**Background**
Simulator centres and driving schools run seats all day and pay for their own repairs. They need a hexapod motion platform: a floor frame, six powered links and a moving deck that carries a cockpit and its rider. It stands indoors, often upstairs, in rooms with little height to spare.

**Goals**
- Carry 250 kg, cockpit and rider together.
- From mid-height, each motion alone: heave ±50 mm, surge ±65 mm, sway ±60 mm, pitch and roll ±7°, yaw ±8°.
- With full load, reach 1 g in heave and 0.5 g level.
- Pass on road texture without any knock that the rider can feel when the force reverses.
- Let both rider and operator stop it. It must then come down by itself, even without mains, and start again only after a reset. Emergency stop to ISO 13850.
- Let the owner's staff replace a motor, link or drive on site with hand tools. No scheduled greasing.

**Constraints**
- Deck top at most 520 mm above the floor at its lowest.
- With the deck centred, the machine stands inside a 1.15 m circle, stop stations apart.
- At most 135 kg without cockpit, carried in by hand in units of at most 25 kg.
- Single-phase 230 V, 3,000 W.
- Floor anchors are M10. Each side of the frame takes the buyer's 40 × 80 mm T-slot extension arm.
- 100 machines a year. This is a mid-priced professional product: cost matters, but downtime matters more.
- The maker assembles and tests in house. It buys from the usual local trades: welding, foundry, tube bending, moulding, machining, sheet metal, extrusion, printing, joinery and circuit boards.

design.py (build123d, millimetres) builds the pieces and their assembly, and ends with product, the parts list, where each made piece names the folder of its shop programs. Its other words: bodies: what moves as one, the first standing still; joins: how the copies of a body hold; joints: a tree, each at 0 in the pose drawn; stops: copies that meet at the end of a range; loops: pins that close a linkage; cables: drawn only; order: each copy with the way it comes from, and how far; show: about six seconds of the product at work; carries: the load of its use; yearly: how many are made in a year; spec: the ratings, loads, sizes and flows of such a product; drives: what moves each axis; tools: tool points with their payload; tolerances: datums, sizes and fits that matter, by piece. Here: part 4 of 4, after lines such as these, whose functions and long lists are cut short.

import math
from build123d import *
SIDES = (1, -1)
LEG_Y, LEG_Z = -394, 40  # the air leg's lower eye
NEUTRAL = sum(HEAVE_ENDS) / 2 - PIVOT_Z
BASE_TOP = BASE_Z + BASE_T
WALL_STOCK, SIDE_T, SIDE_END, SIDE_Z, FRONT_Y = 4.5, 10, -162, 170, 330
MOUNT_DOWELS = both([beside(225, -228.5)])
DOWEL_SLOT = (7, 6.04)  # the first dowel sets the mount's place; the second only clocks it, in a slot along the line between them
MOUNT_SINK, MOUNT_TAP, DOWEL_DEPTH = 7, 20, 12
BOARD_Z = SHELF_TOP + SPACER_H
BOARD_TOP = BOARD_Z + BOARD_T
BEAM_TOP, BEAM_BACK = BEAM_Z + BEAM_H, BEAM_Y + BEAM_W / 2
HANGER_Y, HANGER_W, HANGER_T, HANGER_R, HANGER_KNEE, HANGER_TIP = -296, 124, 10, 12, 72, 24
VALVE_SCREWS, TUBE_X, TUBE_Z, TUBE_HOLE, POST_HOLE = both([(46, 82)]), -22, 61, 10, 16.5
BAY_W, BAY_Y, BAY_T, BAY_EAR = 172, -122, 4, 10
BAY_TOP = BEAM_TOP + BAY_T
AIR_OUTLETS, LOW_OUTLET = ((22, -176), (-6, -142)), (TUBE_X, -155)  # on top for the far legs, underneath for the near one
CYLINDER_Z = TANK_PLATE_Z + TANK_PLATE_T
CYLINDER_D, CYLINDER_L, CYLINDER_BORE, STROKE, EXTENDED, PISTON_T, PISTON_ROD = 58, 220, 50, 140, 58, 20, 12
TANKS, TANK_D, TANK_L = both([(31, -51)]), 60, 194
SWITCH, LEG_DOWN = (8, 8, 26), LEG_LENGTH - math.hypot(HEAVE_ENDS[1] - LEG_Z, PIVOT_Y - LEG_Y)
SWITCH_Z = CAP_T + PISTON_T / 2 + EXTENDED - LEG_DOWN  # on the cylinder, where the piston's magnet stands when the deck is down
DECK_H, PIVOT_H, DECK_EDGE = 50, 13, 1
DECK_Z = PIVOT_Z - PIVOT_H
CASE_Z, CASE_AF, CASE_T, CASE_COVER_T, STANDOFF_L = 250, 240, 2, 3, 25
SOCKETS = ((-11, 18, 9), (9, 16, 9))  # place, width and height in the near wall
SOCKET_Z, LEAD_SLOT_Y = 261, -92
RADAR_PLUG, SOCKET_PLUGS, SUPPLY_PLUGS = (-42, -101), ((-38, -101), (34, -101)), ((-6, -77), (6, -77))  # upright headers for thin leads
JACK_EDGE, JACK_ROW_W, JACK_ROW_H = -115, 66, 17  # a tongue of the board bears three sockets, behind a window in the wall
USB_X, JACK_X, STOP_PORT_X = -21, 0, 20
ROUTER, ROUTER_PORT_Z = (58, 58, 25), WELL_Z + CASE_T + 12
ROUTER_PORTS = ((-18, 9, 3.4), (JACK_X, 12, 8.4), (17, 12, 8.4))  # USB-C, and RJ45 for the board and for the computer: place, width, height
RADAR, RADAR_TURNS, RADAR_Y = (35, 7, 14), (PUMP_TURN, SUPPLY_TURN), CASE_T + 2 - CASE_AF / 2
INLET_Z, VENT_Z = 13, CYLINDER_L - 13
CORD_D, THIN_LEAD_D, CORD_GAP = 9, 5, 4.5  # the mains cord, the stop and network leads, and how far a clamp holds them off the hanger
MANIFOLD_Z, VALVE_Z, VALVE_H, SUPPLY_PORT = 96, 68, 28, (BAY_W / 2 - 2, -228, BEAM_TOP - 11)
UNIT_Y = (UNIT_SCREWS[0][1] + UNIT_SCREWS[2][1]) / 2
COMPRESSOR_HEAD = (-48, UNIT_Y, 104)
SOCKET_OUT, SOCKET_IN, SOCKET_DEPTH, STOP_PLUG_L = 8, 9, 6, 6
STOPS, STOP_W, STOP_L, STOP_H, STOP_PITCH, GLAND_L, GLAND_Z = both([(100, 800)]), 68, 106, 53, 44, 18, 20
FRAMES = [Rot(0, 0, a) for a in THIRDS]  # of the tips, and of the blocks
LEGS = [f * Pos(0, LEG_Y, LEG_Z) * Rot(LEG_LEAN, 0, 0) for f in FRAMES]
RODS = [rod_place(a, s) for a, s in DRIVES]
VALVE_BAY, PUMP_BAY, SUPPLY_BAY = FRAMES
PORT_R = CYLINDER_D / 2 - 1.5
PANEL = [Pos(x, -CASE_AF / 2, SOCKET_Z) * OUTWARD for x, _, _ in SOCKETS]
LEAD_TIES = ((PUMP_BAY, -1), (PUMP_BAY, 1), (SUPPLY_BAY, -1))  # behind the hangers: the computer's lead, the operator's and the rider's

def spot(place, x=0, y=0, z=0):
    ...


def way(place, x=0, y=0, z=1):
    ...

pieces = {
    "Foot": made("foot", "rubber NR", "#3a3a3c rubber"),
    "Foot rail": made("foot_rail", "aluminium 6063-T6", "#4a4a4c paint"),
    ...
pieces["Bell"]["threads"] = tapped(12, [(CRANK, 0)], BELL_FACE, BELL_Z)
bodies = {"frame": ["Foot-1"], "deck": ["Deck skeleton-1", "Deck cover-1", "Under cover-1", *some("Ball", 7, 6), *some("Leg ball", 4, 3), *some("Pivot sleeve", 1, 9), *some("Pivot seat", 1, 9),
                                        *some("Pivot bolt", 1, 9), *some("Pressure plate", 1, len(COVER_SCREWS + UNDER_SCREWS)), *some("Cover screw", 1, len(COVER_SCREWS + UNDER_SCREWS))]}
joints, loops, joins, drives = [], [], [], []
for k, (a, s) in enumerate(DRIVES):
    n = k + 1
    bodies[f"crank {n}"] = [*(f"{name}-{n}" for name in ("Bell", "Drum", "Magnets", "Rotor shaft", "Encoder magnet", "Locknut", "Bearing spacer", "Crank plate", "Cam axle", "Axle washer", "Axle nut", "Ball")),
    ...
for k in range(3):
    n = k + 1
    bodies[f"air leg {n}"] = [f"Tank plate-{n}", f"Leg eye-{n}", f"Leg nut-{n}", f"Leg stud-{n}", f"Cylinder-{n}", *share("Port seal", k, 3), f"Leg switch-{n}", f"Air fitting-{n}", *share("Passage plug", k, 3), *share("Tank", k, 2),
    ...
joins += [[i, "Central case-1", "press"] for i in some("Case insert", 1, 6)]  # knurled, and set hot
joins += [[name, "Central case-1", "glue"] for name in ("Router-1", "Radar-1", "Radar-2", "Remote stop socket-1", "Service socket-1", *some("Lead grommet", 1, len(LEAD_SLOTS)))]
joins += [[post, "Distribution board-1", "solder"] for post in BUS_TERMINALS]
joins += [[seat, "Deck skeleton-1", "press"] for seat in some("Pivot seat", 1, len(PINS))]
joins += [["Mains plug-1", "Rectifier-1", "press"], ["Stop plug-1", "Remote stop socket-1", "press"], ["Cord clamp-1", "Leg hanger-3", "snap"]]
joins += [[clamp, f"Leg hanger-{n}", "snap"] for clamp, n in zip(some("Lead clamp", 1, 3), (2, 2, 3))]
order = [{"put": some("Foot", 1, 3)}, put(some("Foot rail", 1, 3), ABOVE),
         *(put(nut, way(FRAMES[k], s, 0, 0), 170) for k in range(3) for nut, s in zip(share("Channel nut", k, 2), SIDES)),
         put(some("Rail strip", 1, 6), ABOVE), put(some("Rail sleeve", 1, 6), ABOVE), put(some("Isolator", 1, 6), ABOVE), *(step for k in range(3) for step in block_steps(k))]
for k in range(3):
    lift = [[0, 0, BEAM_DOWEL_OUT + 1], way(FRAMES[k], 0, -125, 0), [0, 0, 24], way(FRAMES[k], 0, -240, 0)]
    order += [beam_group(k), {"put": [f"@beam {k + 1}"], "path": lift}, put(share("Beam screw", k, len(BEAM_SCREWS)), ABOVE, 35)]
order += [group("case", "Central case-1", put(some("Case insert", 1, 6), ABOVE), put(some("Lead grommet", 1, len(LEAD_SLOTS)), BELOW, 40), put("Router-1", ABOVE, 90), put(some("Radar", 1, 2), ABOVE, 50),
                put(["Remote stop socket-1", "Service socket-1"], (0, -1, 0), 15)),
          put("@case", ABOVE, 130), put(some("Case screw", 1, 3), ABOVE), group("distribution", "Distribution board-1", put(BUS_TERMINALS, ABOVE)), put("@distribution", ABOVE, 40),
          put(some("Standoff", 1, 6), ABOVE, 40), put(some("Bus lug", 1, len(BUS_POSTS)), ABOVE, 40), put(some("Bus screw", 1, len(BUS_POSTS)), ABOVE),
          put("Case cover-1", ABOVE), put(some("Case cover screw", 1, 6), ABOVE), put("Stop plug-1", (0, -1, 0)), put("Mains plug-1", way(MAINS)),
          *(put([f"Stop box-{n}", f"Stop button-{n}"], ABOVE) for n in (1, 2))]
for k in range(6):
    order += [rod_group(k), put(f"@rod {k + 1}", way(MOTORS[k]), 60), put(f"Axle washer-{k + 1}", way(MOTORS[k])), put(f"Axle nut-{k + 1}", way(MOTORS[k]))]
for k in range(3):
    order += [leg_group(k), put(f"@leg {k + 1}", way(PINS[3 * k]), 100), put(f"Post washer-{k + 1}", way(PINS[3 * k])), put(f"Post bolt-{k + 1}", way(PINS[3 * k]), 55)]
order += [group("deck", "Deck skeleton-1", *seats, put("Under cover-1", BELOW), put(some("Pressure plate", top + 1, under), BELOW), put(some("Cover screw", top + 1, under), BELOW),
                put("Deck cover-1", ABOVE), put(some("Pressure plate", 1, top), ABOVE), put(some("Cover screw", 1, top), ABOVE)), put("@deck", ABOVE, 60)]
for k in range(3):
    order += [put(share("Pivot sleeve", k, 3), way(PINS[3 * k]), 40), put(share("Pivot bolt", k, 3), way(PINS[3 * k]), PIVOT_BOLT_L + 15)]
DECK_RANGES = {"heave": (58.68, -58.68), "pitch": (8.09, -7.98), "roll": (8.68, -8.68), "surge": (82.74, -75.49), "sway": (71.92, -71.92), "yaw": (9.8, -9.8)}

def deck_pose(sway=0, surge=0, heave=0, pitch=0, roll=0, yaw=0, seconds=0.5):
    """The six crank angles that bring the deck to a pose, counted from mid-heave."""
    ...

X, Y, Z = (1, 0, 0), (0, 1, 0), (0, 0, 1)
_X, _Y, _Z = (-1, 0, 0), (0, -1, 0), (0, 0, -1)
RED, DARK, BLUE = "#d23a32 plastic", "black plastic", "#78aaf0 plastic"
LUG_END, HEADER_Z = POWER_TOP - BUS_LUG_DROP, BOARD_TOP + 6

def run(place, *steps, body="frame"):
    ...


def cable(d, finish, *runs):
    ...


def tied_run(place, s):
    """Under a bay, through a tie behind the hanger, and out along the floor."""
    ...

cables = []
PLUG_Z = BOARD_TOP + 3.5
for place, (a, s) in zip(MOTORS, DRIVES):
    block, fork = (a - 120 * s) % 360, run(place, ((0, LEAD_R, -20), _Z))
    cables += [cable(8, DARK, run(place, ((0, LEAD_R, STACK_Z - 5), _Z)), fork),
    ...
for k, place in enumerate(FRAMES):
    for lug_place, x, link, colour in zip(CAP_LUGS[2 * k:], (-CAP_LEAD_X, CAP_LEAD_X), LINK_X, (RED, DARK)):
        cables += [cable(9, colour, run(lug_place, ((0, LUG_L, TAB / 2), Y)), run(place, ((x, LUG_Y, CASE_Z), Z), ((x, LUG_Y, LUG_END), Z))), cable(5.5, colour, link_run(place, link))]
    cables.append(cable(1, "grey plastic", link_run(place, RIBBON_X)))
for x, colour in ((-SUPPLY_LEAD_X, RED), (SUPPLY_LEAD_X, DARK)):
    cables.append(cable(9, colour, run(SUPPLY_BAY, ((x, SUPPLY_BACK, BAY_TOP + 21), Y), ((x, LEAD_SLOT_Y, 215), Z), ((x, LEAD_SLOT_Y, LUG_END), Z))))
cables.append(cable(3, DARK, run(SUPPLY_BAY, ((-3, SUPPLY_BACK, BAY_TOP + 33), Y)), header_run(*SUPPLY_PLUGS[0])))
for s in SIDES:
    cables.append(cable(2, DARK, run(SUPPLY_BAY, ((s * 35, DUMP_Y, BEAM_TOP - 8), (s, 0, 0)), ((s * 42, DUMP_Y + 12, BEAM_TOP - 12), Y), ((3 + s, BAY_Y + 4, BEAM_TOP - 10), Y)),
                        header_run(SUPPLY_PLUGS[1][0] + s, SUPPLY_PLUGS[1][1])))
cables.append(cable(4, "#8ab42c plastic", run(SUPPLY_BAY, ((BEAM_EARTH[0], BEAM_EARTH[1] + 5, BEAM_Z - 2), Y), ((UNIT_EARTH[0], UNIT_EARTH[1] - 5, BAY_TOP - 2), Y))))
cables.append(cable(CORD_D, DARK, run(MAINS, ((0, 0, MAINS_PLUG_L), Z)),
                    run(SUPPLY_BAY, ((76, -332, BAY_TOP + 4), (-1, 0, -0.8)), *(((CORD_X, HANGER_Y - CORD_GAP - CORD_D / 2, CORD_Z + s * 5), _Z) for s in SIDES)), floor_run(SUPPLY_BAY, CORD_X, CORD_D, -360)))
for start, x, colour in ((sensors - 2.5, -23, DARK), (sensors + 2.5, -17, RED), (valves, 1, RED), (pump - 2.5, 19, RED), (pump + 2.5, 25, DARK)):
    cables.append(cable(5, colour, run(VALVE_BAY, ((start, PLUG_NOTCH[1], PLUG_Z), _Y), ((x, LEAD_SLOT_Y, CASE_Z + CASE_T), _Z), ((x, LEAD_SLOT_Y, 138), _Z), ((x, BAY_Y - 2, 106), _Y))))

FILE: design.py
for x, colour in ((0, RED), (7, DARK)):
    cables.append(cable(5, colour, run(VALVE_BAY, ((68 + x, BAY_Y - 2, 104), Y), ((78 + x, -50, 92), (0.1, 1, 0))),
                        run(PUMP_BAY, ((-20, -92 - x, 135), Z), ((-10, -135, BAY_TOP + 47 - x), _Y), ((-10, UNIT_Y + 27, BAY_TOP + 51 - x), _Y))))
cables.append(cable(5, RED, run(VALVE_BAY, ((-51, -250, 80), _X), ((-90, -250, 80), _X), ((-118, -215, 88), Y), ((2 - BAY_W / 2, -180, 106), X))))
for (x, _, _), jack_x, d, z in zip(ROUTER_PORTS, (USB_X, JACK_X), (4, 5), (PLUG_Z, BOARD_TOP + 6.5)):
    cables.append(cable(d, "grey plastic", run(PUMP_BAY, ((x, -ROUTER[1] / 2, ROUTER_PORT_Z), _Y), ((x, -138, ROUTER_PORT_Z), _Y), ((x, -160, 256), Z), ((jack_x, -138, z), Y), ((jack_x, JACK_EDGE, z), Y))))
cables.append(cable(THIN_LEAD_D, "grey plastic", run(PUMP_BAY, ((ROUTER_PORTS[2][0], -ROUTER[1] / 2, ROUTER_PORT_Z), _Y), ((ROUTER_PORTS[2][0], -62, ROUTER_PORT_Z), _Y), ((12, -92, 200), _Z), ((6, -98, 120), _Z)),
                    tied_run(*LEAD_TIES[0])))
STOP_LEADS = (run(PUMP_BAY, ((STOP_PORT_X, JACK_EDGE, PLUG_Z), _Y), ((STOP_PORT_X, -130, PLUG_Z), _Y), ((26, -150, 250), _Z), ((30, -106, 170), _Z), ((30, -106, 120), _Z)),
              run(PANEL[0], ((0, 0, SOCKET_OUT + STOP_PLUG_L), Z)) + run(VALVE_BAY, ((-20, -151, 240), _Z), ((-36, -106, 165), _Z), ((-36, -106, 125), _Z), ((-50, -50, 90), (-0.3, 1, 0))))
for lead, tie, (x, y), s in zip(STOP_LEADS, LEAD_TIES[1:], STOPS, SIDES):
    cables.append(cable(THIN_LEAD_D, DARK, lead, tied_run(*tie), run(Location(), ((s * 440, 370, 2.5), (-s, 1.5, 0)), ((s * 150, 620, 2.5), (-s, 1.5, 0)), ((x, y - STOP_L / 2 - GLAND_L, GLAND_Z), Y))))
for a in RADAR_TURNS:
    (x, y), mid = RADAR_PLUG, RADAR_Y + RADAR[1] / 2 - 1.5
    cables.append(cable(2, DARK, run(Rot(0, 0, a), ((-RADAR[0] / 2, mid, SOCKET_Z), _X), ((x, mid, BOARD_Z), Z), ((x, mid, HEADER_Z), Z), ((x, (y + mid) / 2, HEADER_Z + 6), Y), ((x, y, HEADER_Z), _Z))))
for (start, _, _), (x, y), s in zip(SOCKETS, SOCKET_PLUGS, (-1, 1)):
    cables.append(cable(3, DARK, run(VALVE_BAY, ((start, SOCKET_IN - CASE_AF / 2, SOCKET_Z), Y), ((x - s * 20, y, BOARD_TOP + 2), Z), ((x - s * 10, y, HEADER_Z + 10), (s, 0, 0)), ((x, y, HEADER_Z), _Z))))

# Air, in 6 mm tube: compressor to manifold, and manifold to each leg. A free loop 200 long lies between hanger and cylinder, whose ports are 120 apart at most.
cables.append(cable(6, BLUE, run(VALVE_BAY, ((SUPPLY_PORT[0] + 16, *SUPPLY_PORT[1:]), X), ((120, -196, SUPPLY_PORT[2] - 2), Y), ((130, -90, 88), Y)),
                    run(PUMP_BAY, ((-52, -108, 125), Z), ((-48, -108, BAY_TOP + 50), Z), ((COMPRESSOR_HEAD[0], UNIT_Y + 22, BAY_TOP + 112), _Y))))
(ax, ay), (bx, by) = AIR_OUTLETS
LEG_FEEDS = (run(VALVE_BAY, ((TUBE_X, -176, TUBE_Z), Y), ((*LOW_OUTLET, MANIFOLD_Z - 16), Z)),
             run(PUMP_BAY, ((TUBE_X, -110, TUBE_Z), Y)) + run(VALVE_BAY, ((30, -25, 66), _Y), ((34, -82, 125), Z), ((34, -90, 160), (0, -0.4, 1)), ((28, -140, BAY_TOP + 64), _Y), ((ax, ay, BAY_TOP + 28), _Z), ((ax, ay, BEAM_TOP + 16), _Z)),
             run(SUPPLY_BAY, ((TUBE_X, -110, TUBE_Z), Y)) + run(VALVE_BAY, ((-12, -25, 70), _Y), ((-8, -72, 120), Z), ((-8, -76, 165), Z), ((-8, -110, BAY_TOP + 60), _Y), ((bx, by, BAY_TOP + 28), _Z), ((bx, by, BEAM_TOP + 16), _Z)))
for k, feed in enumerate(LEG_FEEDS):
    cables.append(cable(6, BLUE, run(LEGS[k], ((0, PORT_R + 16, CYLINDER_Z + INLET_Z), Y), ((-26, PORT_R + 40, CYLINDER_Z + INLET_Z), _X), body=f"air leg {k + 1}"),
                        run(FRAMES[k], ((-72, -336, 96), _Z), ((-44, -340, TUBE_Z + 1), X), ((TUBE_X, HANGER_Y - 18, TUBE_Z), Y), ((TUBE_X, -270, TUBE_Z), Y)), feed))

# The leg switches' leads: each has a free loop beside its air tube and ends under the manifold, from where the sensors' lead goes on to the board.
SWITCH_FEEDS = (run(VALVE_BAY, ((-TUBE_X, -176, TUBE_Z), Y), ((-TUBE_X, -156, MANIFOLD_Z), Z)),
                *(run(bay, ((-TUBE_X, -110, 50), Y)) + run(VALVE_BAY, ((s * 48, -30, 50), _Y), ((s * 48, -120, 58), _Y), ((s * 48, -156, MANIFOLD_Z), Z)) for bay, s in ((PUMP_BAY, 1), (SUPPLY_BAY, -1))))
for k, feed in enumerate(SWITCH_FEEDS):
    cables.append(cable(3, DARK, run(LEGS[k], ((0, CYLINDER_D / 2 + SWITCH[1], CYLINDER_Z + SWITCH_Z), Y), ((18, 56, CYLINDER_Z + SWITCH_Z - 20), _Z), body=f"air leg {k + 1}"),
                        run(FRAMES[k], ((28, -347, 80), _Z), ((28, -332, 40), Y), ((-TUBE_X, HANGER_Y - 6, TUBE_Z), Y), ((-TUBE_X, -270, TUBE_Z), Y)), feed))

# The mount is measured from its underside, its dowel hole and a flank of its slot, which sets the other flank.
HOLE_AXIS, SLOT_AXIS = ([x, y, BASE_TOP + DOWEL_DEPTH / 2] for x, y in MOUNT_DOWELS)
SLOT_FLANKS = [spot(Pos(SLOT_AXIS), y=s * DOWEL_SLOT[1] / 2) for s in SIDES]
tolerances = {"Motor mount": {"datums": [[0, FRONT_Y - SIDE_T / 2, BASE_TOP], HOLE_AXIS, SLOT_FLANKS[0]], "features": [{"at": SLOT_FLANKS[1], "place": 0.02}]}}

product = {
    "name": "Six-motor hexapod motion platform",
    "yearly": 100,
    "pieces": pieces,
    "bodies": bodies,
    "joins": joins,
    "joints": joints,
    "loops": loops,
    # The cranks' dead centres end the legs' travel first, 3 and 10 mm short of the cylinders' own ends.
    "stops": [{"joint": f"leg stroke {n}", "at": end, "between": [f"Piston rod-{n}", f"Cylinder-{n}"]} for n in (1, 2, 3) for end in (-EXTENDED, STROKE - EXTENDED)],
    "drives": drives,
    "tools": [{"on": "Deck cover-1", "at": [0, 0, DECK_Z + DECK_H], "payload_kg": 250}],
    "carries": [{"on": ["Deck skeleton-1"], "newtons": 2450}],
    "cables": cables,
    "order": order,
    "tolerances": tolerances,
    "show": [*(deck_pose(**{axis: end}, seconds=seconds) for axis, ends in DECK_RANGES.items() for end, seconds in zip(ends, (0.5, 0.7))), deck_pose(heave=-NEUTRAL)],
    "spec": {"grams": 105500, "size": [1000, None, None], "volts": 230, "watts": 3000,
             "loads": [{"joint": "motor 1", "newton_metres": 40}, {"in": "Tank plate-1", "bar": 7.4}, {"on": "Leg post-1", "newtons": 1450, "way": [0, 0, -1], "at": [0, LEG_Y, LEG_Z]},
                       {"on": "Cam axle-1", "newtons": 2300, "way": way(RODS[0], z=-1), "at": spot(RODS[0])}],
             "flows": [{"of": "air", "bar": 6, "bore": 3, "in": spot(LEGS[0], 0, PORT_R + 14, CYLINDER_Z + INLET_Z), "out": spot(LEGS[0], *tank, CYLINDER_Z + 3)} for tank in TANKS]},
}
